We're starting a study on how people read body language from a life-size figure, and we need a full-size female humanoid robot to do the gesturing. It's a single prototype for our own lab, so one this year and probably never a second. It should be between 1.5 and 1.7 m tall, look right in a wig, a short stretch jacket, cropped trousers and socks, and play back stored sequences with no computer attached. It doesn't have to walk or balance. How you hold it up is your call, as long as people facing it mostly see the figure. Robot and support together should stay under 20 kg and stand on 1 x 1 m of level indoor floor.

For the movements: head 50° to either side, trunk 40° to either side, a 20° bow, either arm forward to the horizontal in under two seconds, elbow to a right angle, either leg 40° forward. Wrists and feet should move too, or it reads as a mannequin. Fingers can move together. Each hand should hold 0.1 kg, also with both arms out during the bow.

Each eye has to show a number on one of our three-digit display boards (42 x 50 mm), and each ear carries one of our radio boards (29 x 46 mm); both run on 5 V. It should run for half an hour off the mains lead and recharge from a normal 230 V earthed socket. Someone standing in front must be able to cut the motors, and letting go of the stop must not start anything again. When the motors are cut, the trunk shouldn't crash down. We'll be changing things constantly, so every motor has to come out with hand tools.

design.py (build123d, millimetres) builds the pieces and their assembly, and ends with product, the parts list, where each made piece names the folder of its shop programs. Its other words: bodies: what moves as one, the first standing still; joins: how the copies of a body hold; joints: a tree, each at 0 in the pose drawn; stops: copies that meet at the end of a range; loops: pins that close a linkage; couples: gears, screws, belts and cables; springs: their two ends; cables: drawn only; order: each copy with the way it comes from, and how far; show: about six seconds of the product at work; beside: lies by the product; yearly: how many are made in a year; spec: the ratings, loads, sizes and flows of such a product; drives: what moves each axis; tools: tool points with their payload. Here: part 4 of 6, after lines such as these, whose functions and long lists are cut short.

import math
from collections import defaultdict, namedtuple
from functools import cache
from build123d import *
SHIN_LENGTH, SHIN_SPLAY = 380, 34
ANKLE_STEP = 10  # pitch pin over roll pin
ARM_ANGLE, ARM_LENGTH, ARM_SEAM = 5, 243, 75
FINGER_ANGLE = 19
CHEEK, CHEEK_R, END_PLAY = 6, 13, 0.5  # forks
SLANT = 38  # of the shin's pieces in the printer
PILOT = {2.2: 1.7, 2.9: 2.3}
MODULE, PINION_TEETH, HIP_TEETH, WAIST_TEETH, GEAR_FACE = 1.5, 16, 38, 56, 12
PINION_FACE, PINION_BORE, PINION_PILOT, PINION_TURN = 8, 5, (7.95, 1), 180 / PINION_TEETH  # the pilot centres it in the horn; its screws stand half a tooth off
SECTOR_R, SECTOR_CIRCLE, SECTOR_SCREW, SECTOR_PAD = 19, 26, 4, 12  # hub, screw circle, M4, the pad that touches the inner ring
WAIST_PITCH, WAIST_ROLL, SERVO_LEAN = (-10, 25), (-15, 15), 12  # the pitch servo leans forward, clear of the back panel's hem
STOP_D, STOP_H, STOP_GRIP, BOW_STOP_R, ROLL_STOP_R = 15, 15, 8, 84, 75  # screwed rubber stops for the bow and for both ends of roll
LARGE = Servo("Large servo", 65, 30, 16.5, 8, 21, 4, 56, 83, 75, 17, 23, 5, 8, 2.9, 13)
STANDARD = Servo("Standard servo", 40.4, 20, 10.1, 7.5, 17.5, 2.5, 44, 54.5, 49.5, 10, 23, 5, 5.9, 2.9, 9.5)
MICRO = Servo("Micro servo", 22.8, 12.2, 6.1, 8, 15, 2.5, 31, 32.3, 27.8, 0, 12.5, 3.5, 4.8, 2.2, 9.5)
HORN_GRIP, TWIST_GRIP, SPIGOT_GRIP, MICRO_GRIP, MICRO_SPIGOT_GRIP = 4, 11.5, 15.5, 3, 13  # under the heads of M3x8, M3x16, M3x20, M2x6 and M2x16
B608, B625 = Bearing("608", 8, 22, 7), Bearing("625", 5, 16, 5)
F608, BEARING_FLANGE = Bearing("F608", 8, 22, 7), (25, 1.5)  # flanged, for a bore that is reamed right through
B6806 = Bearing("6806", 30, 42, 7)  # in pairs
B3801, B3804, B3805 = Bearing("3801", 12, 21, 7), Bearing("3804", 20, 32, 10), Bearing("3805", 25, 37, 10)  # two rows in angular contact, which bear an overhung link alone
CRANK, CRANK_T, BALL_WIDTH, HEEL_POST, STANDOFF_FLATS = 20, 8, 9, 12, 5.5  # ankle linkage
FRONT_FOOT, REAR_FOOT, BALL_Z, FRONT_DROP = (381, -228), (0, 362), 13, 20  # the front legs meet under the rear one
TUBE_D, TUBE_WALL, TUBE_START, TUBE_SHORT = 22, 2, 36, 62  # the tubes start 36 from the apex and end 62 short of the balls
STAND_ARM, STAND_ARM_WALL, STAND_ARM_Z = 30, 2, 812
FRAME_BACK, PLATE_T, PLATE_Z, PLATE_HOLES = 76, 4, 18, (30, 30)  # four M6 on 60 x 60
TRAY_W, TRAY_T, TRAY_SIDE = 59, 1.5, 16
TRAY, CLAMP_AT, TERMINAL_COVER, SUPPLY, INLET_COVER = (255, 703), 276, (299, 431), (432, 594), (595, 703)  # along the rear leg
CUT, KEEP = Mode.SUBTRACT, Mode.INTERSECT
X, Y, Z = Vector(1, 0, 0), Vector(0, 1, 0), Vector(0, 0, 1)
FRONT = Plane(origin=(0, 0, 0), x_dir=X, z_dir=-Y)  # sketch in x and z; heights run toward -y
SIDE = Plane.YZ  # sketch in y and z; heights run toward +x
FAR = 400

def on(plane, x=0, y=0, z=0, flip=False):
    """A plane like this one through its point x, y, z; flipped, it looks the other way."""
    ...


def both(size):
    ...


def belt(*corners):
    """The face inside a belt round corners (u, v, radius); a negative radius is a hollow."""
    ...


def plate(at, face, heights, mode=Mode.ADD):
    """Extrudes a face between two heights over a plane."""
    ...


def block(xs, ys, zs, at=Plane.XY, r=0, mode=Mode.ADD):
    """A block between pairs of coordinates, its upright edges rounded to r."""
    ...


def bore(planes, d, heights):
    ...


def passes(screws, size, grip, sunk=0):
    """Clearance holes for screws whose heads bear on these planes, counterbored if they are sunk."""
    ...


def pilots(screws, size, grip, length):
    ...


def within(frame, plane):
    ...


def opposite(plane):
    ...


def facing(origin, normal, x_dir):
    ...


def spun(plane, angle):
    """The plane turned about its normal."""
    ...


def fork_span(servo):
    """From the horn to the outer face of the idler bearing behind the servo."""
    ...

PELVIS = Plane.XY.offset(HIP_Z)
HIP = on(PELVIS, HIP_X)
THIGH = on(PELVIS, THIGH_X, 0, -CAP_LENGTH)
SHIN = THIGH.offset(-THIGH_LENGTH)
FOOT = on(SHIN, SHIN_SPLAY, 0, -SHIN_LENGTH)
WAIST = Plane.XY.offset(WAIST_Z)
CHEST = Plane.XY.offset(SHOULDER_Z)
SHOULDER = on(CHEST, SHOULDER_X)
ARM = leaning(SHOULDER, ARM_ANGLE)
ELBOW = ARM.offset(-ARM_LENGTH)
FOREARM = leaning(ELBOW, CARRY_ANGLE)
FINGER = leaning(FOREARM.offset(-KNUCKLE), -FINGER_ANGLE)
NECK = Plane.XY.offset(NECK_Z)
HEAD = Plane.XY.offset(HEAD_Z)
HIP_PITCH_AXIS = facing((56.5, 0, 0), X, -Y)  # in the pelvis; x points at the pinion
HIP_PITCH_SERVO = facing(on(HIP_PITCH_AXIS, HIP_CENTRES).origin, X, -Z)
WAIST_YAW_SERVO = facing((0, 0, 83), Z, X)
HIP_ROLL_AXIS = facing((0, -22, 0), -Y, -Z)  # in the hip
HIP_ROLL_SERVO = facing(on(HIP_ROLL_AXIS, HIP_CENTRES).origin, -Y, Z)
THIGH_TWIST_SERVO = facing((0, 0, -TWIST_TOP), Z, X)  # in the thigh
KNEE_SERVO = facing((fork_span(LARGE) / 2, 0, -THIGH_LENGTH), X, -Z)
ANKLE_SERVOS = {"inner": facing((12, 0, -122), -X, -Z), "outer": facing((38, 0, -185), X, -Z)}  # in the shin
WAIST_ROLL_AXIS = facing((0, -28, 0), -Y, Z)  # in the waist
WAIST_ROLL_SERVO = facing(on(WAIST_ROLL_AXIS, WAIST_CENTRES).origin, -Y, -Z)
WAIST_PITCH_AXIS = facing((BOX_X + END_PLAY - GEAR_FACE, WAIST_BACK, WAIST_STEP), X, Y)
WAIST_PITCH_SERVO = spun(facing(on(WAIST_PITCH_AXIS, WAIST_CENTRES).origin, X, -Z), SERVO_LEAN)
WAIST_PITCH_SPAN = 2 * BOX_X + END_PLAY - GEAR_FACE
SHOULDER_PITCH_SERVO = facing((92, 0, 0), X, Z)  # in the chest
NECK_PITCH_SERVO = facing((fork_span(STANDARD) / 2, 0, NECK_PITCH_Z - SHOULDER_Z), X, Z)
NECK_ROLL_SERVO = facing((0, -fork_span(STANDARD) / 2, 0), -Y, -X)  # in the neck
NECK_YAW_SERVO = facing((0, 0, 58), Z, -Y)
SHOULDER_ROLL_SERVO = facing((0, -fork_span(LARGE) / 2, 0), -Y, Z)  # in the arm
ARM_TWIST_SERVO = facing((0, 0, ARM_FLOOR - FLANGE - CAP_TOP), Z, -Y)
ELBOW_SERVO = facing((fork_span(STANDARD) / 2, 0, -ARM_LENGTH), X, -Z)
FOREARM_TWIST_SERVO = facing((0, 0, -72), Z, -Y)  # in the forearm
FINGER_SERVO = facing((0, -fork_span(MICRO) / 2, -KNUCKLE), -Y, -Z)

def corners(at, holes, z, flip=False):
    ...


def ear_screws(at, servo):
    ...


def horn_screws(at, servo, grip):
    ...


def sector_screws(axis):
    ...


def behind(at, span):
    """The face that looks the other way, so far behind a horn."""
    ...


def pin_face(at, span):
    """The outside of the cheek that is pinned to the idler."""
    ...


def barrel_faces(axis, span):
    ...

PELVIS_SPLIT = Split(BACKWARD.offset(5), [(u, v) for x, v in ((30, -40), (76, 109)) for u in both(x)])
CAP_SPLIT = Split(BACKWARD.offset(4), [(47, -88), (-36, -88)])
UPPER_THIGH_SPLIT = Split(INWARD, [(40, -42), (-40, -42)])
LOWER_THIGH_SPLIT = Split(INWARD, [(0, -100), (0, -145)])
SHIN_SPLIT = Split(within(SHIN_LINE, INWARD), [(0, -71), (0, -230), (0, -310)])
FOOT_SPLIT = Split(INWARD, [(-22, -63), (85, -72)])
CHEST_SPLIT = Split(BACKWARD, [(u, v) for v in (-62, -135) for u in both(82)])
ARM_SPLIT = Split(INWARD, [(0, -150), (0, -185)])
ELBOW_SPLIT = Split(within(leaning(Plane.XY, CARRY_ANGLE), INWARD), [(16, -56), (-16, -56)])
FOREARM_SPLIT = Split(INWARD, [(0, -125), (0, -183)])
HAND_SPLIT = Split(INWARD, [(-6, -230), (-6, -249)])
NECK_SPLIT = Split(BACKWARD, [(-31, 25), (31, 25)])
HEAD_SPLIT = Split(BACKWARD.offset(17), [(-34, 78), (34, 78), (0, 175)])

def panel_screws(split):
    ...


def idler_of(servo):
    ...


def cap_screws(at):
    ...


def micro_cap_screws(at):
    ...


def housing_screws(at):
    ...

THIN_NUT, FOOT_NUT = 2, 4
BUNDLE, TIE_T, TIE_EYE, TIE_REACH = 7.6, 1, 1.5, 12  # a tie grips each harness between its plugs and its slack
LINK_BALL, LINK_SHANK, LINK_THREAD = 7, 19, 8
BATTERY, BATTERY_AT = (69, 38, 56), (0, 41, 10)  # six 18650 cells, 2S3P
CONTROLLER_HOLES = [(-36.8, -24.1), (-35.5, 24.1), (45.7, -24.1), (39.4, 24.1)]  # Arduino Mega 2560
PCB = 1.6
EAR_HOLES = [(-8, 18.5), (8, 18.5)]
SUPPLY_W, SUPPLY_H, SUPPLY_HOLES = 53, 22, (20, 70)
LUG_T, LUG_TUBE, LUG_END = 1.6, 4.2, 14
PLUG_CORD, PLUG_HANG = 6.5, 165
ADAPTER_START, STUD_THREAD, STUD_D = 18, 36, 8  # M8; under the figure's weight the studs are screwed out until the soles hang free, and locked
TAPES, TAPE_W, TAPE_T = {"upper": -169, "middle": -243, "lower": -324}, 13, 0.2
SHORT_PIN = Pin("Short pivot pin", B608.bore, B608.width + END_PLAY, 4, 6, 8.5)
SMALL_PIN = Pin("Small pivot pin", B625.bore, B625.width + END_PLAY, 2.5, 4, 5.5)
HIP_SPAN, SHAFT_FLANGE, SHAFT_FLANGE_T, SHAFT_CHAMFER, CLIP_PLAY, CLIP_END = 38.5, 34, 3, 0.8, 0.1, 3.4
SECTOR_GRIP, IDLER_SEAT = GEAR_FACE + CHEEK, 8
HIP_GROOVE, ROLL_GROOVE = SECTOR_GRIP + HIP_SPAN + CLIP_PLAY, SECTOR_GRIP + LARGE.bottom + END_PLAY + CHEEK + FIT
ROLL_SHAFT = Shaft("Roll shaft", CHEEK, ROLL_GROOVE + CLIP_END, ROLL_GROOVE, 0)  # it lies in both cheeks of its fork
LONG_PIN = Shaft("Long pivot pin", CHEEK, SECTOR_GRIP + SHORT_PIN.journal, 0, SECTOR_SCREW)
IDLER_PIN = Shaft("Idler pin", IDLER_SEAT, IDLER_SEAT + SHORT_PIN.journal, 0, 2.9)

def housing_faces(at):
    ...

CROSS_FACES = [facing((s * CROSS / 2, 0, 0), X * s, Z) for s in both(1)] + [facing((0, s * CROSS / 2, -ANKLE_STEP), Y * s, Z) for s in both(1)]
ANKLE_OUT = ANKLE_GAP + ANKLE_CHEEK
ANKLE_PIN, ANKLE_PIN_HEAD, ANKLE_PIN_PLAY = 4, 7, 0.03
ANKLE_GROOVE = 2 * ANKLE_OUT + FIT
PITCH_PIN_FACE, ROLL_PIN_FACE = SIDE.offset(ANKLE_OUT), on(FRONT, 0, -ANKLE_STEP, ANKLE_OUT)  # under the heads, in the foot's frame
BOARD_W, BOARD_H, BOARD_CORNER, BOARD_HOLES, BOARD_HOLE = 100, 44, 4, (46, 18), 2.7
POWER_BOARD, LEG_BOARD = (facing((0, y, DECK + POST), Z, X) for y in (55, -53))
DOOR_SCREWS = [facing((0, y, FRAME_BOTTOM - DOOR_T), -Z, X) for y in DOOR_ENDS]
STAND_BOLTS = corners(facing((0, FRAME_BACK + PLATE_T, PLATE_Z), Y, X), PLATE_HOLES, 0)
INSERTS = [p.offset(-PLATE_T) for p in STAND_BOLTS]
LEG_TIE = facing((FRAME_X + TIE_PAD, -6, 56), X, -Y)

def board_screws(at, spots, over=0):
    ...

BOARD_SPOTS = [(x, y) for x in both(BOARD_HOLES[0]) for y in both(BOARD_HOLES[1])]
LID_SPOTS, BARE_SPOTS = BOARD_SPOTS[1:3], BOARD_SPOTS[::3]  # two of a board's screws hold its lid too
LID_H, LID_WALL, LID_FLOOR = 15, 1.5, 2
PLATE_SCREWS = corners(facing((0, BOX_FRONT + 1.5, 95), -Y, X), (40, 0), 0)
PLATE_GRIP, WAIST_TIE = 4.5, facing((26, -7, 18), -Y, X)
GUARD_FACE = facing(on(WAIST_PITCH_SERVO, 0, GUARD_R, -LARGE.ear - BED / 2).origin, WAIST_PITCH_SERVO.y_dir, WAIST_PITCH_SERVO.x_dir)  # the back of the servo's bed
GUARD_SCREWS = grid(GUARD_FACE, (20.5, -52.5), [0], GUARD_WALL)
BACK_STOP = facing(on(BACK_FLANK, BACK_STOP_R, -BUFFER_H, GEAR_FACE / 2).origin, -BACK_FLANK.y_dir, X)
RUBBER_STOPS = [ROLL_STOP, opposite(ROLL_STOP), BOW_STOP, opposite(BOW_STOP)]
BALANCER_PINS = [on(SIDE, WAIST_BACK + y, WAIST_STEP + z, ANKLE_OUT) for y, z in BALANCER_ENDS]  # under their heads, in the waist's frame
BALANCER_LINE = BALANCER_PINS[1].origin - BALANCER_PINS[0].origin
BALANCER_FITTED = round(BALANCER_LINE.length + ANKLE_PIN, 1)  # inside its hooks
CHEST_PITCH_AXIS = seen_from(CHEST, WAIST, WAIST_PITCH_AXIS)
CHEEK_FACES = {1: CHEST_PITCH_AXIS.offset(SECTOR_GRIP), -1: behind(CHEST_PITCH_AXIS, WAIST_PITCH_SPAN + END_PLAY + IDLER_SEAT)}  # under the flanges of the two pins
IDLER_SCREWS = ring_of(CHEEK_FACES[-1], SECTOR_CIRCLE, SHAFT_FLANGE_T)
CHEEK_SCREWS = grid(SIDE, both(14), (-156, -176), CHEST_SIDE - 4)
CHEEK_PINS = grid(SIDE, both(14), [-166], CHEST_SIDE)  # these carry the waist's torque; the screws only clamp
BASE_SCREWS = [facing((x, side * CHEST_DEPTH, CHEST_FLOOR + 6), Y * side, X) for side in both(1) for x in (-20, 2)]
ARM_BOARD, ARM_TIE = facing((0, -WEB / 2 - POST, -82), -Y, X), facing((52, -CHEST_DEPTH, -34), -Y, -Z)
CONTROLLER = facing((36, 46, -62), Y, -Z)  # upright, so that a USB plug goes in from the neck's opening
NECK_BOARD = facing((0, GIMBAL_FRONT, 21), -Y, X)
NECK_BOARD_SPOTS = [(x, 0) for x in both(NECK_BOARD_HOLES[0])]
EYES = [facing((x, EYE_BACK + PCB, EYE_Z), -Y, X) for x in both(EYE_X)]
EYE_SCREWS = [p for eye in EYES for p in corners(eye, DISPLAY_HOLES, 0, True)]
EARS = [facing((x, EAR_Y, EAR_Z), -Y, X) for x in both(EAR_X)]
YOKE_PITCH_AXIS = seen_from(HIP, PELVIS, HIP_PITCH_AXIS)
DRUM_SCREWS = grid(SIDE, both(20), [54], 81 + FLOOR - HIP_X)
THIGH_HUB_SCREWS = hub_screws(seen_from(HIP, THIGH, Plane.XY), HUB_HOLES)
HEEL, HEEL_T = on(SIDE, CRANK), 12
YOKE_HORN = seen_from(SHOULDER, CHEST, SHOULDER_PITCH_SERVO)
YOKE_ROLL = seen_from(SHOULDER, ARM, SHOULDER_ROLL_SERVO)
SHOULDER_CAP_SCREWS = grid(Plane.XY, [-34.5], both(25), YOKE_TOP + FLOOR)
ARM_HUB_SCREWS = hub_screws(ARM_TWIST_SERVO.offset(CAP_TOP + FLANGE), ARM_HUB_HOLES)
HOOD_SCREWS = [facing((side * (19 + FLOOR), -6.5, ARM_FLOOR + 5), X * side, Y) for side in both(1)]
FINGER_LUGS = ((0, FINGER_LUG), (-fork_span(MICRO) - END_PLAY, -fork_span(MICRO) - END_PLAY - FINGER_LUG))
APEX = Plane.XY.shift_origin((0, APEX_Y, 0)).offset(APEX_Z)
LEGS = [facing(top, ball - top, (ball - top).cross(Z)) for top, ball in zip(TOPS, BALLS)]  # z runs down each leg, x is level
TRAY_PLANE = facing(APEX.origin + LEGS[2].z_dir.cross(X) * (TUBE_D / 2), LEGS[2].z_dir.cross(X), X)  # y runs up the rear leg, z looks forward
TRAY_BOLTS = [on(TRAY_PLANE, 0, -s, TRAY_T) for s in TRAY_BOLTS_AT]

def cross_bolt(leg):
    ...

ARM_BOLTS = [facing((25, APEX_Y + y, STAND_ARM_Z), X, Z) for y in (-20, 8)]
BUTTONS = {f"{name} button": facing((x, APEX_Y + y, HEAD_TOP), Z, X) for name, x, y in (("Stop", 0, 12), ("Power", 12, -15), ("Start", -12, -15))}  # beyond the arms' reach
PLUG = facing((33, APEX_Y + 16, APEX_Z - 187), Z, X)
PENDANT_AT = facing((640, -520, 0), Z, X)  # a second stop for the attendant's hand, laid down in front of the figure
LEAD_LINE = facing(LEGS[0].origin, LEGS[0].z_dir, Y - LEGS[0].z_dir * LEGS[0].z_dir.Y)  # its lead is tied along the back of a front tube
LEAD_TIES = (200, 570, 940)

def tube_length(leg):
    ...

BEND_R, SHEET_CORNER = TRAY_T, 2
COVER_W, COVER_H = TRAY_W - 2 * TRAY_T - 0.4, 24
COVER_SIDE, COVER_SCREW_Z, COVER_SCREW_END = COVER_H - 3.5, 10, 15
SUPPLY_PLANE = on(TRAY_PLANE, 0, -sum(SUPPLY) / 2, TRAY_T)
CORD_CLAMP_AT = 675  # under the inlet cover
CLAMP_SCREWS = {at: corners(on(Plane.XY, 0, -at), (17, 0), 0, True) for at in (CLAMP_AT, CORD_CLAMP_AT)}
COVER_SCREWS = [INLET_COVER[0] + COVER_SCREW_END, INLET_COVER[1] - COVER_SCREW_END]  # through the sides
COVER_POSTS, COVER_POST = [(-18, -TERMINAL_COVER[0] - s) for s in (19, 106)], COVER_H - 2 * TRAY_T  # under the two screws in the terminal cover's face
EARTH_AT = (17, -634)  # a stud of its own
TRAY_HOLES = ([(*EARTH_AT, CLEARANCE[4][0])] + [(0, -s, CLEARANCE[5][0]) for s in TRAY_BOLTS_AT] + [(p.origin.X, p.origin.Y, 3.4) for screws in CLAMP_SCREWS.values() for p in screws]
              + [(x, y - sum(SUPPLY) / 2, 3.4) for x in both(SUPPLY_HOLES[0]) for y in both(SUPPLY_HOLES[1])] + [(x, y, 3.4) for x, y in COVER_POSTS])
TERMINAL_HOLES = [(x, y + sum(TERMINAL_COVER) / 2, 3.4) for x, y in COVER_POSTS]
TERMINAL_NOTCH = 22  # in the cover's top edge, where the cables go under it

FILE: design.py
def channel(width, height, ys, up=1):
    """A U of sheet along y, its back on z = 0."""
    r, half = BEND_R + TRAY_T, width / 2
    at = facing((0, 0, 0), -Y * up, X)
    plate(at, belt((-half + r, r, r), (half - r, r, r), (half, height), (-half, height)), [-y * up for y in ys])
    plate(at, belt((-half + r, r, BEND_R), (half - r, r, BEND_R), (half - TRAY_T, height), (TRAY_T - half, height)), [-y * up for y in ys], CUT)
    block(ys, (-up * height, up * height), both(width), SIDE, SHEET_CORNER, KEEP)


def make_supply_tray():
    with BuildPart() as tray:
        channel(TRAY_W, TRAY_SIDE, (-TRAY[0], -TRAY[1]))
        for x, y, d in TRAY_HOLES:
            bore(on(Plane.XY, x, y), d, (0, TRAY_T))
        bore([on(SIDE, -s, COVER_SCREW_Z) for s in COVER_SCREWS], 3.4, both(TRAY_W))
    return tray.part


def make_terminal_cover():
    """Its top lies on z = 0; it hangs between the tray's sides."""
    half = (TERMINAL_COVER[1] - TERMINAL_COVER[0]) / 2
    with BuildPart() as cover:
        channel(COVER_W, COVER_SIDE, both(half), -1)
        for x, y, d in TERMINAL_HOLES:
            bore(on(Plane.XY, x, y), d, (0, -TRAY_T))
        bore(on(Plane.XY, 0, half), TERMINAL_NOTCH, (0, -TRAY_T))
    return cover.part


def make_inlet_cover():
    half = (INLET_COVER[1] - INLET_COVER[0]) / 2
    with BuildPart() as cover:
        channel(COVER_W, COVER_SIDE, both(half), -1)
        bore([on(SIDE, y, COVER_SCREW_Z - COVER_H) for y in both(half - COVER_SCREW_END)], PILOT[2.9], both(TRAY_W))
    return cover.part


CLAMP_CABLES, CHARGE_CABLE, SQUEEZE, CLAMP_H = both(4), 6, 0.8, 13
CLAMP_BOLTS = [on(at, z=-TRAY_T - CLAMP_H, flip=True) for at in CLAMP_SCREWS[CLAMP_AT]]


def clamp(at, height, cables, d):
    """A block whose grooves squeeze cables against the tray."""
    block(both(24), (-at - 9, 9 - at), (TRAY_T, TRAY_T + height), r=2)
    for x in cables:
        plate(FRONT, belt((x, 0, d / 2), (x, TRAY_T + d / 2 - SQUEEZE, d / 2)), (0, 2 * FAR), CUT)


def make_cable_clamp():
    with BuildPart() as saddle:
        clamp(CLAMP_AT, CLAMP_H, CLAMP_CABLES, CHARGE_CABLE)
        passes(CLAMP_BOLTS, 3, CLAMP_H)
    return saddle.part


def make_cord_clamp():  # it also shuts the end of the inlet cover
    with BuildPart() as saddle:
        clamp(CORD_CLAMP_AT, COVER_H - 2 * TRAY_T - 1, [0], PLUG_CORD)
        pilots(CLAMP_SCREWS[CORD_CLAMP_AT], 2.9, TRAY_T, 9.5)
    return saddle.part


# ---------------------------------------------------------------- circuit boards, bare


@cache
def bare_board():
    with BuildPart() as board:
        with BuildSketch():
            RectangleRounded(BOARD_W, BOARD_H, BOARD_CORNER)
            with Locations(*BOARD_SPOTS):
                Circle(BOARD_HOLE / 2, mode=CUT)
        extrude(amount=PCB)
    return board.part


# Where the plugs stand on the boards; every one is keyed. A servo board has two rows of eight latched sockets.
HEADER_X, HEADER_ROW, HEADER_PIN, HEADER_LATCH = (5, 15, 25, 35), 15, 2.5, 1.4  # Molex Nano-Fit, 6.5 A; the latches lie outward
MOTOR_INLET, BUS_IN, BUS_OUT, BUS_PIN = (43.5, 0), (-27, 2.5), (-27, -4.5), 2.5  # XT60, JST XH
BUS = ("GND", "RUN", "OE", "SCL", "SDA", "+5V")
BATTERY_PLUG, THERMISTOR_PLUG, MOTOR_OUTLETS, LOGIC_OUTLET = (44, 4.2), (31, 3), [(-37, -12), (37, -12)], (-16.6, 15)  # XT90 under the board; JST XH; XT60 to arms and legs; JST XH
RELAY, RELAY_AT, FUSE_AT = (30.4, 15.9, 25.15), (16, -11.8), (10, 0.6)  # Zettler AZSR131, and a mini blade fuse, for each rail
STAND_SOCKETS, STAND_ROW, STAND_PIN = {"thermistor": (-30, 2), "buttons": (0, 6), "charge": (30, 4)}, 13, 3  # Molex Micro-Fit, which look backward: place and poles
BUTTON_PINS = ("ARMED", "ARMED", "LOGIC", "HELD", "+5V_COILS", "SWITCHED")  # a column each for the start, the stop and the power button
XT60_PITCH, XT90_PITCH, STAND_PEG = 7.2, 10.9, (3, 4.32)  # a Micro-Fit's peg: diameter, and from the first row


def make_arm_servo_board():
    return bare_board()


def make_leg_servo_board():
    return bare_board()


def make_power_board():
    with BuildPart() as board:
        add(bare_board())
        bore([on(Plane.XY, x, STAND_ROW + STAND_PEG[1]) for x, _ in STAND_SOCKETS.values()], STAND_PEG[0], (0, PCB))
    return board.part


# ---------------------------------------------------------------- assembly

PLACES, BODIES = defaultdict(list), defaultdict(list)
JOINS, JOINTS, STOPS, SPRINGS, COUPLES, LOOPS, DRIVES, GROUPS, CABLES = [], [], [], [], [], [], [], [], []
SIDES = {1: "left", -1: "right"}
CLEAR = 250  # a way in that is longer than anything that it passes
TAPPING = {(2.2, 6.5): "Display screw", (2.2, 9.5): "Board screw", (2.9, 9.5): "Short tapping screw", (2.9, 13): "Tapping screw", (2.9, 16): "Long tapping screw"}
HORN_SCREW, LONG_HORN_SCREW, HUB_SCREW, LONG_HUB_SCREW, MICRO_HORN_SCREW, MICRO_HUB_SCREW, GEAR_SCREW, FLANGE_SCREW, LINK_SCREW, STOP_SCREW, STAND_BOLT = (
    f"{name}, thread lock" for name in ("Horn screw", "Long horn screw", "Hub screw", "Long hub screw", "Micro horn screw", "Micro hub screw", "Sector screw", "Flange screw", "Link screw", "Stop screw", "Stand bolt"))
STALL = {LARGE: 6, STANDARD: 3.2, MICRO: 0.3}  # N m; a third of it is borne for long
VOLTS, STALL_AMPS = 7.4, {LARGE: 5.4, STANDARD: 2.8, MICRO: 0.9}
MESH_EFFICIENCY = 0.95  # of one greased spur stage
TRUNK = {"pelvis": PELVIS, "turntable": WAIST, "waist": WAIST, "chest": CHEST, "neck frame": CHEST, "neck": NECK, "head": HEAD}
LEG = {"hip": HIP, "thigh cap": HIP, "thigh": THIGH, "shin": SHIN, "ankle": FOOT, "foot": FOOT}
ARM_LINKS = {"shoulder": SHOULDER, "arm top": ARM, "upper arm": ARM, "elbow": ELBOW, "forearm": FOREARM, "fingers": FINGER}


class Link:
    """A body and its frame. Places are given as on the left side; on the right side they are mirrored."""

    def __init__(self, body, side=0, frame=None):
        self.body, self.side, self.frame = body, side, frame or (TRUNK | LEG | ARM_LINKS)[body]
        self.name = f"{SIDES[side]} {body}" if side and body not in TRUNK else body

    def seen(self, frame):
        """The same body, with places given in another frame."""
        return Link(self.body, self.side, frame)

    def plane(self, at):
        return opposite(within(self.frame, at)) if self.side < 0 else within(self.frame, at)

    def point(self, *xyz):
        return [round(v, 3) for v in self.plane(Plane(Vector(*xyz))).origin]

    def way(self, direction):
        return [round(v, 5) + 0 for v in self.plane(Plane((0, 0, 0), z_dir=direction)).z_dir]

    def enter(self, piece, plane):
        PLACES[piece].append(plane.location)
        BODIES[self.name].append(f"{piece}-{len(PLACES[piece])}")
        return BODIES[self.name][-1]

    def lay(self, piece, at=Plane.XY):
        """A copy of a piece that is symmetric about its own xz plane, or that the trunk carries."""
        return self.enter(piece, self.plane(at))

    def own(self, piece, handed=True):
        """A copy of a piece that is drawn in this frame."""
        at = self.plane(Plane.XY.rotated((-SLANT if piece.startswith("Shin") else 0, 0, 0)))
        return self.enter(f"{piece} {SIDES[self.side]}" if handed and self.side else piece, Plane(at.origin, at.x_dir * (self.side or 1), at.z_dir))


def press(*copies):
    JOINS.append([*copies, "press"])


def bond(*copies):
    JOINS.append([*copies, "glue"])


def hinge(name, parent, child, link, at, limits=None, sense=1):
    """A hinge on the normal of a plane of the link. On the right side it turns the mirrored way."""
    name = f"{SIDES[child.side]} {name}" if child.side else name
    JOINTS.append({"name": name, "type": "hinge", "on": parent.name, "moves": child.name, "at": link.point(at.origin), "axis": link.way(at.z_dir * sense * (link.side or 1))})
    if limits:
        JOINTS[-1]["range"] = list(limits)
    return name


def drive(joint, parts, servo, speed, ratio=1, **words):
    peak = STALL[servo] * ratio * (MESH_EFFICIENCY if ratio > 1 else 1)
    DRIVES.append({"joint": joint, "by": list(parts), "rated": round(peak / 3, 2), "peak": round(peak, 2), "speed": speed, **words})


class Bench:
    """A group of steps: what is put together aside, or, without a name, the robot itself."""

    def __init__(self, name=None, side=0):
        self.name, self.steps = f"{SIDES[side]} {name}" if side else name, []

    def put(self, copies, link, *moves):
        """Copies come in by straight moves, which are listed from their place outward."""
        copies = [copies] if isinstance(copies, str) else list(copies)
        step = {"put": copies}
        if len(moves) == 1:
            step.update({"from": link.way(moves[0]), "travel": round(moves[0].length, 1)})
        elif moves:
            step["path"] = [[round(v * move.length, 2) for v in link.way(move)] for move in moves]
        self.steps.append(step)
        return copies[0]

    def join(self, bench, link, *moves):
        GROUPS.append({"group": bench.name, "steps": bench.steps})
        self.put(f"@{bench.name}", link, *moves)

    def fit(self, link, piece, at, sense=1):
        return self.put(link.lay(piece, at), link, at.z_dir * sense * CLEAR)

    def screws(self, link, piece, planes):
        ways = defaultdict(list)
        for at in planes:
            ways[tuple(round(v, 4) for v in at.z_dir)].append(link.lay(piece, at))
        for way, copies in ways.items():
            self.put(copies, link, Vector(way) * CLEAR)
        return [copy for copies in ways.values() for copy in copies]

    def tapping(self, link, planes, length, size=2.9):
        self.screws(link, TAPPING[size, length], planes)

    def sleeves(self, link, host, size, screws):
        for copy in self.screws(link, "Horn sleeve" if size == 3 else "Sector sleeve", screws):
            press(copy, host)

    def clip(self, link, piece, face, groove_at, toward):
        """An E-clip, pushed sideways into the groove that lies so far under a head."""
        at = facing(on(face, z=-groove_at - 0.05).origin, -face.z_dir, toward)
        self.put(link.lay(piece, at), link, toward * -CLEAR)

    def servo(self, holder, turner, servo, at, horn=None):
        parts = holder.lay(f"{servo.name} case", at), turner.seen(holder.frame).lay(f"{servo.name} output", horn or at)
        self.put(parts, holder, at.z_dir * CLEAR)
        self.tapping(holder, ear_screws(at, servo), servo.screw_l, servo.screw)
        return parts

    def bearing(self, holder, housing, turner, bearing, face, *moves):
        """Presses a bearing by its outer ring into the seat in a face, and gives its inner ring."""
        at = face.offset(-bearing.width)
        outer, inner = holder.lay(f"Bearing {bearing.name} outer ring", at), turner.seen(holder.frame).lay(f"Bearing {bearing.name} inner ring", at)
        self.put([outer, inner], holder, *(moves or [face.z_dir * CLEAR]))
        press(outer, housing)
        return inner

    def idler(self, holder, housing, turner, servo, at):
        self.bearing(holder, housing, turner, idler_of(servo), behind(at, fork_span(servo)))

    def pin(self, link, pin, face, host):
        press(self.fit(link, pin.name, face), host)

    def roll_shaft(self, link, axis, fork, toward):
        self.pin(link, ROLL_SHAFT, axis.offset(SECTOR_GRIP), fork)
        self.clip(link, "Roll clip", axis.offset(SECTOR_GRIP), ROLL_GROOVE, toward)

    def balancer_pin(self, link, face):
        self.fit(link, "Balancer pin", face)
        self.clip(link, "Balancer clip", face, ANKLE_GROOVE, -Y)

    def fork(self, link, fork, servo, at):
        """Screws a fork to the horn, and pins it to the idler."""
        self.screws(link, HORN_SCREW, horn_screws(at, servo, HORN_GRIP))
        self.pin(link, SHORT_PIN if servo is LARGE else SMALL_PIN, pin_face(at, fork_span(servo)), fork)

    def geared(self, holder, housing, turner, name, at, axis, span, *moves, bearing=B608):
        """The bearings, servo and pinion of a geared joint; gives the pinion's body, the pinion and the servo."""
        rotor, line, faces = Link(f"{name} pinion", holder.side, holder.frame), Plane(at.origin, axis.x_dir, at.z_dir), barrel_faces(axis, span)
        self.bearing(holder, housing, turner, bearing, faces[0])
        self.bearing(holder, housing, turner, bearing, faces[1], *moves)
        parts = self.servo(holder, rotor, LARGE, at, line)
        pinion = self.put(rotor.enter("Pinion", spun(rotor.plane(line), -PINION_TURN)), rotor, at.z_dir * CLEAR)
        self.screws(rotor, LONG_HORN_SCREW, horn_screws(line, LARGE, PINION_FACE))
        hinge(f"{name} pinion", holder, rotor, holder, at)
        return rotor, pinion, parts

    def twist(self, holder, turner, at, name):
        """Servo, horn plate and the housing with its two bearings."""
        parts = self.servo(holder, turner, STANDARD, at)
        self.fit(turner.seen(holder.frame), "Horn plate", at)
        aside = Bench(f"{name} housing", holder.side)
        housing = aside.put(holder.lay("Twist housing", at), holder)
        rings = [aside.bearing(holder, housing, turner, B6806, face) for face in housing_faces(at)]
        self.join(aside, holder, at.z_dir * CLEAR)
        self.tapping(holder, housing_screws(at), 13)
        return parts, rings

    def capped(self, holder, turner, servo, at, name):
        """A servo under a bearing cap."""
        piece, bearing = {LARGE: ("Shoulder bearing cap", B3805), STANDARD: ("Bearing cap", B3804), MICRO: ("Wrist bearing cap", B3801)}[servo]
        parts, aside = self.servo(holder, turner, servo, at), Bench(f"{name} cap", holder.side)
        cap = aside.put(holder.lay(piece, at), holder)
        ring = aside.bearing(holder, cap, turner, bearing, behind(at, 0))
        self.join(aside, holder, at.z_dir * CLEAR)
        self.tapping(holder, *((micro_cap_screws(at), 9.5, 2.2) if servo is MICRO else (cap_screws(at), 13)))
        return parts, ring

    def hub(self, link, copy, at, rings, screw=LONG_HUB_SCREW, servo=STANDARD, grip=SPIGOT_GRIP, aside=None):
        """The horn screws draw a spigot into its inner rings."""
        if aside:
            self.join(aside, link, at.z_dir * CLEAR)
        else:
            self.put(copy, link, at.z_dir * CLEAR)
        for ring in rings:
            press(ring, copy)
        self.screws(link, screw, horn_screws(at, servo, grip))
        return copy

    def panels(self, link, split, tipped, headed):
        halves = [self.put(link.own(piece), link, split.plane.z_dir * sense * CLEAR) for piece, sense in ((tipped, -1), (headed, 1))]
        self.tapping(link, panel_screws(split), 16)
        return halves

    def board(self, link, piece, at, spots):
        self.fit(link, piece, at)
        self.tapping(link, board_screws(at, spots), 9.5, 2.2)

    def lidded(self, link, piece, lid, at):
        self.board(link, piece, at, BARE_SPOTS)
        self.fit(link, lid, at)
        self.tapping(link, board_screws(at, LID_SPOTS, LID_FLOOR), 9.5, 2.2)

    def ties(self, link, at):
        for place in (at, opposite(at)):
            self.fit(link, "Cable tie", place)
            self.tapping(link, [place.offset(TIE_EYE)], 9.5)

    def rubber_stop(self, link, at):
        copy = self.put(link.lay("Rubber stop", at), link, at.z_dir * -2, Y * -CLEAR if at in RUBBER_STOPS[:2] else Z * CLEAR)
        self.screws(link, STOP_SCREW, [at.offset(STOP_GRIP)])
        return copy

    def dress(self, link, piece, *under):
        copy = link.own(piece)
        self.steps.append({"put": [copy], "in_place": "opened"})  # the jacket is unzipped for it; sleeves, trousers, socks and wig are pulled on
        for panel in under:
            press(copy, panel)  # the cloth is stretched over the panel, and comes off again
        return copy


def mesh(joint, rotor, pinion, parts, sector, teeth, sense=1):
    COUPLES.append({"follows": rotor.name, "drive": joint, "ratio": sense * teeth / PINION_TEETH, "between": [pinion, sector]})
    drive(joint, parts, LARGE, 30, teeth / PINION_TEETH)


BASE = Link("pelvis")
STAND = BASE.seen(Plane.XY)
BODIES[BASE.name] = []
ROBOT = Bench()
UNDER = {}  # the panels that each piece of cloth is stretched on; a sleeve or the wig is kept on by its shape


EARTH_LUG = facing(on(TRAY_PLANE, *EARTH_AT, TRAY_T + THIN_NUT).origin, TRAY_PLANE.z_dir, TRAY_PLANE.y_dir)


def build_stand():
    stand, tubes = Bench("stand"), []
    head = stand.put(STAND.lay("Stand head", APEX), STAND)
    for k, leg in enumerate(LEGS):
        bench, up = Bench(f"stand leg {k + 1}"), on(leg, z=TUBE_START + tube_length(k) + TUBE_SHORT, flip=True)
        tube = bench.put(STAND.lay("Rear leg" if k == 2 else "Front leg", leg.offset(TUBE_START)), STAND)
        tubes.append(tube)
        bond(bench.fit(STAND, "Foot adapter", up.offset(ADAPTER_START), -1), tube)
        foot, floor = Bench(f"stand foot {k + 1}"), Plane(up.origin - Z * BALL_Z)
        foot.put([STAND.lay("Stand foot stud", up), STAND.lay("Stand foot", floor), STAND.lay("Stand foot pad", floor)], STAND)
        foot.fit(STAND, "Foot nut", up.offset(ADAPTER_START - FOOT_NUT))
        bench.join(foot, STAND, leg.z_dir * CLEAR)
        stand.join(bench, STAND, leg.z_dir * CLEAR)
        stand.screws(STAND, "Leg bolt", [cross_bolt(leg)])
        stand.screws(STAND, "Lock nut", [on(cross_bolt(leg), z=-30, flip=True)])
    press(stand.put(STAND.lay("Mains plug", PLUG), STAND, Z * -CLEAR), head)  # out of use, the plug hangs by its cord, pinched in the head's eye
    bench, out = Bench("supply"), TRAY_PLANE.z_dir * CLEAR
    bench.put(STAND.lay("Supply tray", TRAY_PLANE), STAND)
    bench.fit(STAND, "Supply", SUPPLY_PLANE)
    bench.screws(STAND, "Supply screw", corners(SUPPLY_PLANE, SUPPLY_HOLES, -TRAY_T, True))
    bench.screws(STAND, "Earth stud", [on(EARTH_LUG, z=-TRAY_T - THIN_NUT, flip=True)])
    for piece, z in (("Thin nut", -THIN_NUT), ("Earth lug", 0), ("Earth nut", LUG_T)):
        bench.fit(STAND, piece, EARTH_LUG.offset(z))
    for piece in ("Cable clamp", "Cord clamp"):
        bench.fit(STAND, piece, TRAY_PLANE)
    bench.screws(STAND, "Clamp bolt", [within(TRAY_PLANE, p) for p in CLAMP_BOLTS])
    bench.screws(STAND, "Clamp nut", [within(TRAY_PLANE, p) for p in CLAMP_SCREWS[CLAMP_AT]])
    bench.tapping(STAND, [within(TRAY_PLANE, p) for p in CLAMP_SCREWS[CORD_CLAMP_AT]], 9.5)
    bench.screws(STAND, "Cover post", [on(TRAY_PLANE, x, y, TRAY_T) for x, y in COVER_POSTS])
    bench.screws(STAND, "Supply screw", [on(TRAY_PLANE, x, y, flip=True) for x, y in COVER_POSTS])
    stand.join(bench, STAND, out)
    stand.screws(STAND, "Tray bolt", TRAY_BOLTS)
    stand.screws(STAND, "Lock nut", [on(p, z=-TRAY_T - TUBE_D, flip=True) for p in TRAY_BOLTS])
    for piece, ends in (("Terminal cover", TERMINAL_COVER), ("Inlet cover", INLET_COVER)):
        stand.put(STAND.lay(piece, on(TRAY_PLANE, 0, -sum(ends) / 2, COVER_H)), STAND, out)
    stand.screws(STAND, "Supply screw", [on(TRAY_PLANE, x, y, COVER_H) for x, y in COVER_POSTS])
    stand.tapping(STAND, [facing(on(TRAY_PLANE, x, -s, COVER_SCREW_Z).origin, X * x, Z) for x in both(TRAY_W / 2) for s in COVER_SCREWS], 9.5)
    for piece, at in reversed(BUTTONS.items()):
        stand.fit(STAND, piece, at)
        stand.put(STAND.lay("Button nut", on(at, z=-3, flip=True)), STAND, Z * -32, Y * CLEAR)
    ROBOT.join(stand, STAND, Y * CLEAR)
    ROBOT.screws(STAND, "Arm bolt", ARM_BOLTS)
    ROBOT.screws(STAND, "Lock nut", [on(p, z=-50, flip=True) for p in ARM_BOLTS])
    ROBOT.put([STAND.lay(f"Stop pendant {part}", PENDANT_AT) for part in ("box", "head")], STAND, Z * CLEAR)
    for s in LEAD_TIES:
        tie = STAND.lay("Lead tie", LEAD_LINE.offset(s))
        ROBOT.steps.append({"put": [tie], "in_place": "tied"})
        JOINS.append([tie, tubes[0], "tie"])


def build_trunk():
    table, box, chest = Link("turntable"), Link("waist"), Link("chest")
    frame = ROBOT.put(BASE.lay("Pelvis frame"), BASE)
    for copy in ROBOT.screws(BASE, "Threaded insert", INSERTS):
        press(copy, frame)  # knurled, and melted in with an iron
    hips = {}
    for side in SIDES:
        half, yoke = Link("pelvis", side), Link("hip", side)
        hips[side] = ROBOT.geared(half, frame, yoke, "hip pitch", HIP_PITCH_SERVO, HIP_PITCH_AXIS, HIP_SPAN, X * -10, Z * -CLEAR, bearing=F608)
    ROBOT.ties(BASE, LEG_TIE)
    ROBOT.put(BASE.lay("Battery", Plane(BATTERY_AT)), BASE, Z * -CLEAR)
    ROBOT.put(BASE.lay("Battery door"), BASE, Z * -CLEAR)
    ROBOT.tapping(BASE, DOOR_SCREWS, 9.5)
    yaw, rings = ROBOT.twist(BASE, table, WAIST_YAW_SERVO, "waist yaw")
    ROBOT.lidded(BASE, "Power board", "Power board lid", POWER_BOARD)
    ROBOT.lidded(BASE, "Leg servo board", "Leg board lid", LEG_BOARD)
    arm, back = Bench("stand arm"), facing((0, FRAME_BACK, PLATE_Z), Y, X)
    JOINS.append([arm.put(BASE.lay("Stand plate", back), BASE), arm.put(STAND.lay("Stand arm", Plane((0, FRAME_BACK + PLATE_T, STAND_ARM_Z))), STAND, Y * CLEAR), "weld"])
    ROBOT.join(arm, BASE, Y * CLEAR)
    ROBOT.screws(BASE, STAND_BOLT, STAND_BOLTS)

    bench = Bench("turntable")
    turntable = bench.put(table.lay("Turntable"), table)
    bench.sleeves(table, turntable, SECTOR_SCREW, sector_screws(WAIST_ROLL_AXIS))
    sector = bench.put(table.lay("Waist sector", WAIST_ROLL_AXIS), table, Z * 20, Y * 4, Z * CLEAR)
    bench.screws(table, GEAR_SCREW, sector_screws(WAIST_ROLL_AXIS))
    ROBOT.hub(table.seen(PELVIS), turntable, WAIST_YAW_SERVO, rings, HUB_SCREW, grip=TWIST_GRIP, aside=bench)
    drive(hinge("waist yaw", BASE, table, BASE, WAIST_YAW_SERVO, (-45, 45)), yaw, STANDARD, 45)

    bench = Bench("waist")
    housing = bench.put(box.lay("Waist box"), box)
    bench.ties(box, WAIST_TIE)
    buffer = bench.put(box.lay("Buffer", BACK_STOP), box, BACK_STOP.z_dir * -4, X * CLEAR)
    bond(buffer, housing)  # self-adhesive
    bench.balancer_pin(box, BALANCER_PINS[0])
    roll = bench.geared(box, housing, table, "waist roll", WAIST_ROLL_SERVO, WAIST_ROLL_AXIS, LARGE.bottom)
    pitch = bench.geared(box, housing, chest, "waist pitch", WAIST_PITCH_SERVO, WAIST_PITCH_AXIS, WAIST_PITCH_SPAN)
    stops = [bench.rubber_stop(box, at) for at in RUBBER_STOPS]
    ROBOT.join(bench, box, Z * CLEAR)
    ROBOT.roll_shaft(table, WAIST_ROLL_AXIS, turntable, -X)
    mesh(hinge("waist roll", table, box, box, WAIST_ROLL_AXIS, WAIST_ROLL), *roll, sector, WAIST_TEETH)
    STOPS.extend({"joint": "waist roll", "at": angle, "between": [turntable, copy]} for angle, copy in zip(reversed(WAIST_ROLL), stops))
    ROBOT.put(box.lay("Waist plate"), box, Y * -CLEAR)
    ROBOT.tapping(box, PLATE_SCREWS, 13)

    bench = Bench("drive cheek")
    driven = bench.put(chest.lay("Waist drive cheek"), chest)
    bench.sleeves(chest, driven, SECTOR_SCREW, sector_screws(CHEST_PITCH_AXIS))
    sector = bench.fit(chest, "Waist sector", CHEST_PITCH_AXIS, -1)
    bench.pin(chest, LONG_PIN, CHEEK_FACES[1], driven)
    bench.screws(chest, FLANGE_SCREW, [p.offset(SHAFT_FLANGE_T) for p in sector_screws(CHEST_PITCH_AXIS)])
    ROBOT.join(bench, chest, X * CLEAR)
    bench = Bench("idler cheek")
    idler = bench.put(chest.lay("Waist idler cheek"), chest)
    bench.pin(chest, IDLER_PIN, CHEEK_FACES[-1], idler)
    bench.tapping(chest, IDLER_SCREWS, 9.5)
    ROBOT.join(bench, chest, X * -CLEAR)
    ROBOT.put(box.lay("Gear guard"), box, GUARD_FACE.z_dir * CLEAR)
    ROBOT.tapping(box, GUARD_SCREWS, 9.5)
    mesh(hinge("waist pitch", box, chest, box, WAIST_PITCH_AXIS, WAIST_PITCH), *pitch, sector, WAIST_TEETH, -1)
    STOPS.extend({"joint": "waist pitch", "at": WAIST_PITCH[k], "between": pair} for k, pair in ((0, [sector, buffer]), (1, [driven, stops[2]]), (1, [idler, stops[3]])))
    return chest, driven, hips


def build_chest(chest, driven):
    gimbal, neck, head = Link("neck frame"), Link("neck"), Link("head")
    bench = Bench("chest")
    frame = bench.put(chest.lay("Chest frame"), chest)
    shoulders = {side: bench.capped(Link("chest", side), Link("shoulder", side), LARGE, SHOULDER_PITCH_SERVO, "shoulder pitch") for side in SIDES}
    bench.ties(chest, ARM_TIE)
    bench.balancer_pin(chest.seen(WAIST), BALANCER_PINS[1])
    bench.board(chest, "Arm servo board", ARM_BOARD, BOARD_SPOTS)
    bench.board(chest, "Controller", CONTROLLER, CONTROLLER_HOLES)
    ROBOT.join(bench, chest, Z * CLEAR)
    ROBOT.tapping(chest, CHEEK_SCREWS + [opposite(p) for p in CHEEK_SCREWS], 13)
    for copy in ROBOT.screws(chest, "Spring pin", CHEEK_PINS):
        press(copy, frame)
        press(copy, driven)
    box, hook = Link("waist"), facing(on(BALANCER_PINS[0], z=-ANKLE_OUT).origin, BALANCER_LINE, X).offset(-ANKLE_PIN / 2)
    spring = ROBOT.put(box.lay("Balancer spring", hook), box, Y * CLEAR)
    SPRINGS.append({"copy": spring, "from": [box.name, box.point(hook.origin)], "to": [chest.name, box.point(hook.offset(BALANCER_FITTED).origin)]})

    bench = Bench("neck base")
    bench.idler(chest, bench.put(chest.lay("Neck base"), chest), gimbal, STANDARD, NECK_PITCH_SERVO)
    parts = bench.servo(chest, gimbal, STANDARD, NECK_PITCH_SERVO)
    fork = bench.put(gimbal.lay("Neck frame"), gimbal, Z * CLEAR)
    bench.fork(gimbal, fork, STANDARD, NECK_PITCH_SERVO)
    drive(hinge("neck pitch", chest, gimbal, chest, NECK_PITCH_SERVO, (-25, 25)), parts, STANDARD, 60)
    bench.board(gimbal, "Display driver", NECK_BOARD, NECK_BOARD_SPOTS)
    ROBOT.join(bench, chest, Z * CLEAR)
    ROBOT.tapping(chest, BASE_SCREWS, 13)

    bench = Bench("neck")
    bench.idler(neck, bench.put(neck.lay("Neck core"), neck), gimbal, STANDARD, NECK_ROLL_SERVO)
    roll = bench.servo(neck, gimbal, STANDARD, NECK_ROLL_SERVO)
    yaw, collar = bench.capped(neck, head, STANDARD, NECK_YAW_SERVO, "neck yaw")
    ROBOT.join(bench, neck, Z * CLEAR)
    ROBOT.fork(gimbal.seen(NECK), fork, STANDARD, NECK_ROLL_SERVO)
    drive(hinge("neck roll", gimbal, neck, neck, NECK_ROLL_SERVO, (-15, 15)), roll, STANDARD, 60)
    ROBOT.put(neck.lay("Neck sleeve front"), neck, Z * 3, Y * -CLEAR)
    ROBOT.put(neck.lay("Neck sleeve rear"), neck, Y * CLEAR)
    ROBOT.tapping(neck, panel_screws(NECK_SPLIT), 16)
    ROBOT.hub(head.seen(NECK), head.lay("Head frame"), NECK_YAW_SERVO, [collar])
    drive(hinge("neck yaw", neck, head, neck, NECK_YAW_SERVO, (-60, 60)), yaw, STANDARD, 90)

    bench = Bench("face")
    bench.put(head.lay("Face"), head)
    for eye in EYES:
        bench.put([head.lay("Eye display", eye), head.lay("Eye digits", eye)], head, Y * CLEAR)
    bench.tapping(head, EYE_SCREWS, 6.5, 2.2)
    for ear in EARS:
        bench.put([head.lay("Ear module", ear), head.lay("Ear module shield", ear)], head, Y * -CLEAR)
        bench.tapping(head, board_screws(ear, EAR_HOLES), 9.5, 2.2)
    ROBOT.join(bench, head, Y * -CLEAR)
    ROBOT.put(head.lay("Skull"), head, Y * CLEAR)
    UNDER[head, "Wig"] = []
    ROBOT.tapping(head, panel_screws(HEAD_SPLIT), 16)
    return shoulders

def build_leg(side, hip):
    yoke, cap, thigh, shin, cross, foot = (Link(body, side) for body in LEG)
    bench, outside = Bench("hip yoke", side), YOKE_PITCH_AXIS.offset(GEAR_FACE + CHEEK)
    fork = bench.put(yoke.own("Hip yoke"), yoke)
    bench.sleeves(yoke, fork, SECTOR_SCREW, sector_screws(YOKE_PITCH_AXIS) + sector_screws(HIP_ROLL_AXIS))
    sector = bench.fit(yoke, "Sector", YOKE_PITCH_AXIS, -1)
    shaft = bench.put(yoke.lay("Hip shaft", outside), yoke, X * CLEAR)
    press(shaft, fork)
    bench.screws(yoke, FLANGE_SCREW, [p.offset(SHAFT_FLANGE_T) for p in sector_screws(YOKE_PITCH_AXIS)])
    roll_sector = bench.put(yoke.lay("Sector", HIP_ROLL_AXIS), yoke, Z * -CLEAR)
    bench.screws(yoke, GEAR_SCREW, sector_screws(HIP_ROLL_AXIS))
    ROBOT.join(bench, yoke, X * CLEAR)
    ROBOT.clip(yoke, "Hip clip", outside, HIP_GROOVE, Z)
    # The tripod leaves all of hip pitch free. An upright leg also has 7 degrees of roll and 50 of the knee, and all of both from 30 degrees forward.
    mesh(hinge("hip pitch", BASE, yoke, yoke, YOKE_PITCH_AXIS, (-15, 45), -1), *hip, sector, HIP_TEETH)

    lower = Bench("shin", side)
    link = lower.put(shin.own("Shin link"), shin)
    lower.sleeves(shin.seen(THIGH), link, 3, horn_screws(KNEE_SERVO, LARGE, HORN_GRIP))
    cranks = {name: Link(f"{name} crank", side, SHIN) for name in ANKLE_SERVOS}
    servos = {name: lower.servo(shin, cranks[name], STANDARD, at) for name, at in ANKLE_SERVOS.items()}
    bench = Bench("ankle cross", side)
    block_copy = bench.put(cross.own("Ankle cross", False), cross)
    for face in CROSS_FACES:
        press(bench.fit(cross, "Ankle bush", face), block_copy)
    lower.join(bench, cross, Y * -CLEAR)
    lower.fit(shin.seen(FOOT), "Ankle pin", PITCH_PIN_FACE)
    lower.clip(shin.seen(FOOT), "Ankle clip", PITCH_PIN_FACE, ANKLE_GROOVE, Y)
    sole = lower.put(foot.own("Foot frame", False), foot, Z * -CLEAR)
    bond(lower.fit(foot, "Heel post", HEEL.offset(-HEEL_POST / 2)), sole)
    lower.fit(foot, "Ankle pin", ROLL_PIN_FACE)
    lower.clip(foot, "Ankle clip", ROLL_PIN_FACE, ANKLE_GROOVE, X)
    ankle = hinge("ankle pitch", shin, cross, cross, SIDE, (-25, 25), -1), hinge("ankle roll", cross, foot, cross, on(FRONT, 0, -ANKLE_STEP), (-15, 15))
    for k, (name, at) in enumerate(ANKLE_SERVOS.items()):
        crank, rod, bench = cranks[name], Link(f"{name} rod", side, SHIN), Bench(f"{name} rod", side)
        arm = Plane(at.origin, Y, at.z_dir)
        balls = [on(arm, CRANK, 0, CRANK_T + BALL_WIDTH / 2), Plane(Vector(SHIN_SPLAY, CRANK, -SHIN_LENGTH) + at.z_dir * (HEEL_POST + BALL_WIDTH) / 2, Y, at.z_dir)]
        line = balls[0].origin - balls[1].origin
        lower.fit(crank, "Crank", arm)
        lower.screws(crank, LONG_HORN_SCREW, horn_screws(at, STANDARD, CRANK_T))
        bench.put(rod.lay(f"{name.title()} push rod", facing(balls[1].origin + line / 2, line, Y).offset(ROD_LENGTHS[name] / 2)), rod)
        for ball, holder, way in zip(balls, (crank, foot.seen(SHIN)), (-line, line)):
            bench.put(rod.lay("Thin nut", facing(ball.origin, way, Y.cross(way)).offset(LINK_SHANK)), rod, -way)
            bench.put([rod.lay("Ball link eye", facing(ball.origin, way, Y.cross(way))), holder.lay("Ball link ball", ball)], rod, -way)
        lower.join(bench, rod, at.z_dir * CLEAR)
        for ball, holder in zip(balls, (crank, foot.seen(SHIN))):
            lower.screws(holder, LINK_SCREW, [ball.offset(BALL_WIDTH / 2)])
        hinge(f"{name} crank", shin, crank, shin, at)
        JOINTS.append({"name": rod.name, "type": "ball", "on": crank.name, "moves": rod.name, "at": rod.point(balls[0].origin), "axis": rod.way(line), "range": [-45, 45]})
        LOOPS.append({"between": [rod.name, foot.name], "type": "ball", "at": rod.point(balls[1].origin), "axis": rod.way(line)})
        # Both servos work both joints: pulling together they pitch the foot, against each other they roll it. Each is listed at one
        drive(ankle[k], servos[name], STANDARD, 60, **{"with": ankle[1 - k]})

    leg = Bench("leg", side)
    bone = leg.put(thigh.own("Thigh link"), thigh)
    leg.idler(thigh, bone, shin, LARGE, KNEE_SERVO)
    knee = leg.servo(thigh, shin, LARGE, KNEE_SERVO)
    twist, collars = leg.twist(thigh, cap, THIGH_TWIST_SERVO, "thigh twist")
    leg.hub(cap.seen(THIGH), cap.seen(THIGH).lay("Thigh hub", THIGH_TWIST_SERVO), THIGH_TWIST_SERVO, collars, HUB_SCREW, grip=TWIST_GRIP)
    leg.panels(thigh, UPPER_THIGH_SPLIT, "Thigh upper outer panel", "Thigh upper inner panel")
    leg.panels(thigh, LOWER_THIGH_SPLIT, "Thigh lower outer panel", "Thigh lower inner panel")
    leg.join(lower, shin, Z * -CLEAR)
    leg.fork(shin.seen(THIGH), link, LARGE, KNEE_SERVO)
    UNDER[thigh, "Trousers leg"] = UNDER[shin, "Trousers cuff"] = []
    shells = leg.panels(shin, SHIN_SPLIT, "Shin outer shell", "Shin inner shell")
    for where in TAPES:
        strip = leg.put(shin.own(f"{where.title()} tape"), shin, Y * -CLEAR)
        for shell in shells:
            bond(strip, shell)
    UNDER[foot, "Sock"] = leg.panels(foot, FOOT_SPLIT, "Foot outer shell", "Foot inner shell")
    core = leg.put(cap.own("Thigh core"), cap, Z * CLEAR)
    leg.tapping(cap, THIGH_HUB_SCREWS, 13)
    roll = leg.geared(cap, core, yoke, "hip roll", HIP_ROLL_SERVO, HIP_ROLL_AXIS, LARGE.bottom)
    ROBOT.join(leg, cap, Z * -CLEAR)
    ROBOT.roll_shaft(yoke, HIP_ROLL_AXIS, fork, -X)
    mesh(hinge("hip roll", yoke, cap, cap, HIP_ROLL_AXIS, (-5, 30)), *roll, roll_sector, HIP_TEETH)
    drive(hinge("thigh twist", cap, thigh, thigh, THIGH_TWIST_SERVO, (-30, 30)), twist, STANDARD, 60)
    drive(hinge("knee", thigh, shin, thigh, KNEE_SERVO, (0, 90)), knee, LARGE, 60)
    UNDER[yoke.seen(PELVIS), "Trousers hip"] = [ROBOT.put(yoke.seen(PELVIS).own("Hip drum"), yoke, X * CLEAR)]
    ROBOT.tapping(yoke, DRUM_SCREWS, 13)
    UNDER[cap, "Trousers top"] = ROBOT.panels(cap, CAP_SPLIT, "Thigh cap front", "Thigh cap rear")


def build_arm(side, chest, shoulder):
    yoke, top, arm, elbow, hand, fingers = (Link(body, side) for body in ARM_LINKS)
    lower = Bench("forearm", side)
    lower.put(hand.own("Forearm link", False), hand)
    grip = lower.servo(hand, fingers, MICRO, FINGER_SERVO)
    block_copy = lower.put(fingers.own("Finger block"), fingers, Z * -CLEAR)
    lower.screws(fingers.seen(FOREARM), MICRO_HORN_SCREW, horn_screws(FINGER_SERVO, MICRO, MICRO_GRIP))
    bond(lower.fit(fingers.seen(FOREARM), "Knuckle pin", on(FINGER_SERVO, z=FINGER_LUGS[1][1] + 8, flip=True)), block_copy)
    lower.panels(hand, HAND_SPLIT, "Hand back", "Palm")
    wrist, ring = lower.capped(hand, elbow, MICRO, FOREARM_TWIST_SERVO, "forearm twist")
    fork = lower.hub(elbow.seen(FOREARM), elbow.own("Elbow fork"), FOREARM_TWIST_SERVO, [ring], MICRO_HUB_SCREW, MICRO, MICRO_SPIGOT_GRIP)
    lower.panels(hand, FOREARM_SPLIT, "Forearm outer shell", "Forearm inner shell")

    bench = Bench("arm", side)
    bone = bench.put(arm.own("Upper arm link"), arm)
    bench.idler(arm, bone, elbow, STANDARD, ELBOW_SERVO)
    bend = bench.servo(arm, elbow, STANDARD, ELBOW_SERVO)
    twist, ring = bench.capped(arm, top, STANDARD, ARM_TWIST_SERVO, "arm twist")
    bench.hub(top, top.lay("Arm hub", ARM_TWIST_SERVO), ARM_TWIST_SERVO, [ring])
    UNDER[arm, "Jacket sleeve"] = UNDER[elbow, "Jacket cuff"] = []
    bench.panels(arm, ARM_SPLIT, "Upper arm outer shell", "Upper arm inner shell")
    bench.join(lower, elbow, Z * -CLEAR)
    bench.fork(elbow.seen(ARM), fork, STANDARD, ELBOW_SERVO)
    bench.panels(elbow, ELBOW_SPLIT, "Elbow outer shell", "Elbow inner shell")
    core = bench.put(top.own("Arm core", False), top, Z * CLEAR)
    bench.tapping(top, ARM_HUB_SCREWS, 13)
    bench.idler(top, core, yoke, LARGE, SHOULDER_ROLL_SERVO)
    roll = bench.servo(top, yoke, LARGE, SHOULDER_ROLL_SERVO)
    UNDER[top, "Jacket sleeve head"] = [bench.put(top.own("Arm hood"), top, Z * CLEAR)]
    bench.tapping(top, HOOD_SCREWS, 9.5)

    pitch, ring = shoulder
    aside = Bench("shoulder yoke", side)
    fork = aside.put(yoke.own("Shoulder yoke"), yoke)
    aside.sleeves(yoke, fork, 3, horn_screws(YOKE_HORN, LARGE, HORN_GRIP) + horn_screws(YOKE_ROLL, LARGE, HORN_GRIP))
    ROBOT.hub(yoke, fork, YOKE_HORN, [ring], HORN_SCREW, LARGE, HORN_GRIP, aside)
    ROBOT.join(bench, top, X * CLEAR)
    ROBOT.fork(yoke, fork, LARGE, YOKE_ROLL)
    UNDER[yoke, "Jacket shoulder"] = [ROBOT.put(yoke.own("Shoulder cap"), yoke, Z * CLEAR)]
    ROBOT.tapping(yoke, SHOULDER_CAP_SCREWS, 9.5)
    drive(hinge("shoulder pitch", chest, yoke, yoke, YOKE_HORN, (-30, 120), -1), pitch, LARGE, 60)
    drive(hinge("shoulder roll", yoke, top, top, SHOULDER_ROLL_SERVO, (-ARM_ANGLE, 90 - ARM_ANGLE)), roll, LARGE, 60)
    drive(hinge("arm twist", top, arm, arm, ARM_TWIST_SERVO, (-60, 60)), twist, STANDARD, 90)
    drive(hinge("elbow", arm, elbow, arm, ELBOW_SERVO, (0, 110), -1), bend, STANDARD, 90)
    drive(hinge("forearm twist", elbow, hand, hand, FOREARM_TWIST_SERVO, (-80, 80)), wrist, MICRO, 120)
    drive(hinge("fingers", hand, fingers, hand, FINGER_SERVO, (-FINGER_ANGLE, 70 - FINGER_ANGLE), -1), grip, MICRO, 120)


def build_robot():
    chest, driven, hips = build_trunk()
    shoulders = build_chest(chest, driven)
    for side in SIDES:
        build_leg(side, hips[side])
    seat_panels = ROBOT.panels(BASE, PELVIS_SPLIT, "Pelvis front panel", "Pelvis rear panel")
    for side in SIDES:
        build_arm(side, chest, shoulders[side])
    jacket = ROBOT.dress(chest, "Jacket", *ROBOT.panels(chest, CHEST_SPLIT, "Chest panel", "Back panel"))
    trousers = ROBOT.dress(BASE, "Trousers", *seat_panels)
    for link, cloth, pieces in ((chest, jacket, ("Jacket collar", "Jacket zip", "Jacket facing")), (BASE, trousers, ("Trousers zip", "Trousers waistband"))):
        JOINS.extend([ROBOT.dress(link, piece), cloth, "sew"] for piece in pieces)
    hems = {"Jacket cuff": "Sleeve hem", "Trousers cuff": "Trousers hem", "Sock": "Sock cuff"}
    for (link, piece), panels in UNDER.items():
        cloth = ROBOT.dress(link, piece, *panels)
        if piece in hems:
            JOINS.append([ROBOT.dress(link, hems[piece]), cloth, "sew"])
    build_stand()


def make_room():
    """The arms swing out or forward, clear of the thighs, and the legs off the floor and forward of the stand, before these joints use their whole range."""
    joints = {joint["name"]: joint for joint in JOINTS}
    joints["waist roll"]["after"] = {f"{side} shoulder roll": 30 for side in SIDES.values()}
    for side in SIDES.values():
        for name in ("arm twist", "forearm twist", "fingers"):
            joints[f"{side} {name}"]["after"] = {f"{side} shoulder roll": 30}
        joints[f"{side} shoulder roll"]["after"] = {f"{side} shoulder pitch": 40}
        joints[f"{side} hip roll"]["after"] = {f"{side} shoulder roll": 60, f"{side} hip pitch": 30}
        for name in ("knee", "ankle pitch", "ankle roll"):
            joints[f"{side} {name}"]["after"] = {f"{side} hip pitch": 45}


ROD_LENGTHS = {"inner": 240, "outer": 175}
build_robot()
make_room()

# Stretches of the ways that cables take, as points (body, x, y, z) in the frames of the left side; "stand" is the floor's frame.

WAYS = {
    "off the leg board": [("pelvis", 43, -38, 99), ("pelvis", 47, -24, 83)],
    "through the hip": [("hip", -44, 7, 40), ("hip", -31, 0, 40), ("hip", -21, 0, 29), ("hip", -19, 0, 12), ("thigh cap", -22.5, 4, -16)],
    "past the thigh twist": [("thigh cap", -42, 17, -64), ("thigh cap", -58, 19, -92), ("thigh", -45, 23, -18)],
    "down the thigh": [("thigh", -38, 24, -65)],
    "round the knee": [("thigh", -30, 26, -120), ("thigh", -31, 22, -164), ("thigh", -35, 27, -202), ("shin", -35, 18, -8), ("shin", -37, 21, -35), ("shin", -27, 21, -60)],
    "hip pitch": [("pelvis", 13, -73, 92), ("pelvis", 9, -78, 85), ("pelvis", 10, -78, 74), ("pelvis", 10, -78, 64), ("pelvis", 8, -69, 56), ("pelvis", 4, -49, 57)],
    "hip roll": [("thigh cap", -24, 38, -55), ("thigh cap", -8, 42, -88), ("thigh cap", 0, 36, -96)],
    "thigh twist": [("thigh", -44, 14, -52), ("thigh", -40, 2, -70)],
    "knee": [("thigh", -33, 18, -125), ("thigh", -26, 6, -156)],
    "outer": [("shin", -21, 8, -92), ("shin", -13, -2, -128)],
    "inner": [("shin", -5, 22, -76), ("shin", 28, 21, -78), ("shin", 47, 8, -76)],
    "waist yaw": [("pelvis", 34, -32, 96), ("pelvis", 45, -16, 68), ("pelvis", 45, -3, 45)],
    "waist yaw loop": [("pelvis", 29, -38, 99), ("pelvis", 32, -17, 97), ("pelvis", 34, -6, 85), ("pelvis", 37, -14, 74), ("pelvis", 40, -24, 84)],
    "up the waist": [("turntable", 35, -23, -26), ("waist", 38, -19, -6)],
    "through the cross wall": [("waist", 35, -15, 52), ("waist", 33, -5, 70), ("waist", 30, 12, 90)],
    "waist roll": [("waist", 25, 22, 106), ("waist", 17, 32, 113), ("waist", 5, 29, 111)],
    "waist pitch": [("waist", 26, 24, 108), ("waist", 14, 38, 113), ("waist", -8, 43, 105)],
    "across the chest": [("chest", 32, -35, -52)],
    "through the shoulder": [("chest", 84, -32, -36), ("chest", 100, -15, -28), ("shoulder", -35, 8, -28), ("arm top", -27, 10, -43)],
    "past the arm twist": [("arm top", -24, 21, -54), ("arm top", -11, 31, -67), ("upper arm", -18, 27, -79), ("upper arm", -25, 22, -101)],
    "down the arm": [("upper arm", -27, 15, -124), ("upper arm", -19, 19, -143)],
    "round the elbow": [("upper arm", -22, 21, -201), ("upper arm", -21, 19, -227), ("elbow", -29, 17, -11), ("elbow", -24, 15, -35), ("elbow", -4, 24, -46), ("elbow", -1, 21, -64), ("forearm", -15, 12, -67), ("forearm", -15, 12, -80)],
    "shoulder pitch": [("chest", 38, -29, -61), ("chest", 41, -18, -57), ("chest", 40, -6, -55)],
    "shoulder roll": [("arm top", -23, 22, -48), ("arm top", -12, 29, -55), ("arm top", 0, 24, -55)],
    "arm twist": [("upper arm", -25, 25, -115), ("upper arm", -11, 37, -126)],
    "elbow": [("upper arm", -24, 12, -194), ("upper arm", -17, 2, -203)],
    "forearm twist": [("forearm", -13, 13, -88), ("forearm", -11, 17, -107), ("forearm", -4, 15, -109)],
    "fingers": [("forearm", -14, 11, -100), ("forearm", -9, 14, -130), ("forearm", -9, 13, -200), ("forearm", -9, 15, -237), ("forearm", -4, 24, -261)],
    "up the chest": [("chest", 30, -40, -56)],
    "neck pitch": [("chest", -10, -38, -62), ("chest", 14, -26, -60), ("chest", 18, -10, -54), ("chest", 10, -3, -45), ("chest", -10, 0, -42)],
    "into the neck": [("chest", 37, -30, -4), ("neck frame", 40, -22, 18), ("neck frame", 42, -6, 34), ("neck", 38, 14, -13)],
    "neck roll": [("neck", 37, 17, -3)],
    "neck yaw": [("neck", 30, 27, -5), ("neck", 16, 35, 8), ("neck", 3, 37, 16)],
    "into the head": [("neck frame", 11, -42, -9), ("neck frame", 11, -39, 16), ("neck frame", 8, -36, 32), ("neck", 15, -33, 19), ("neck", 20, -28, 46), ("head", 23, -23, 22)],
    "eye": [("head", 20, -22, 76), ("head", 37, -28, 116)],
    "ear": [("head", 35, -7, 47), ("head", 56, -2, 50), ("head", 66, 0, 48)],
    "off the battery": [("pelvis", 18, 48, 45), ("pelvis", 33, 47, 46), ("pelvis", 45, 55, 52)],
    "thermistor": [("pelvis", 24, 35, 44), ("pelvis", 44, 38, 48), ("pelvis", 55, 50, 66), ("pelvis", 53, 56, 92), ("pelvis", 40, 58, 100)],
    "leg rail": [("pelvis", 46, 32, 108), ("pelvis", 55, 7, 106), ("pelvis", 62, -15, 103), ("pelvis", 55, -40, 110)],
    "behind the waist": [("waist", -36, 44, 15), ("waist", -33, 42, 65), ("chest", -27, 36, -193)],
    "curled in the chest": [("chest", -27, 24, -166), ("chest", -35, 33, -144), ("chest", -44, 50, -150), ("chest", -44, 44, -166)],
    "arm rail": [("chest", -36, 14, -162), ("chest", -16, -8, -160), ("chest", 20, -32, -140), ("chest", 42, -48, -98)],
    "logic": [("pelvis", -26, 66, 100), ("pelvis", -50, 52, 100), ("pelvis", -54, 5, 95), ("pelvis", -48, -36, 97)],
    "bus to the arm board": [("waist", 34, -17, 52), ("waist", 28, -18, 90), ("chest", 27, -14, -184)],
    "onto the arm board": [("chest", 27, -38, -96)],
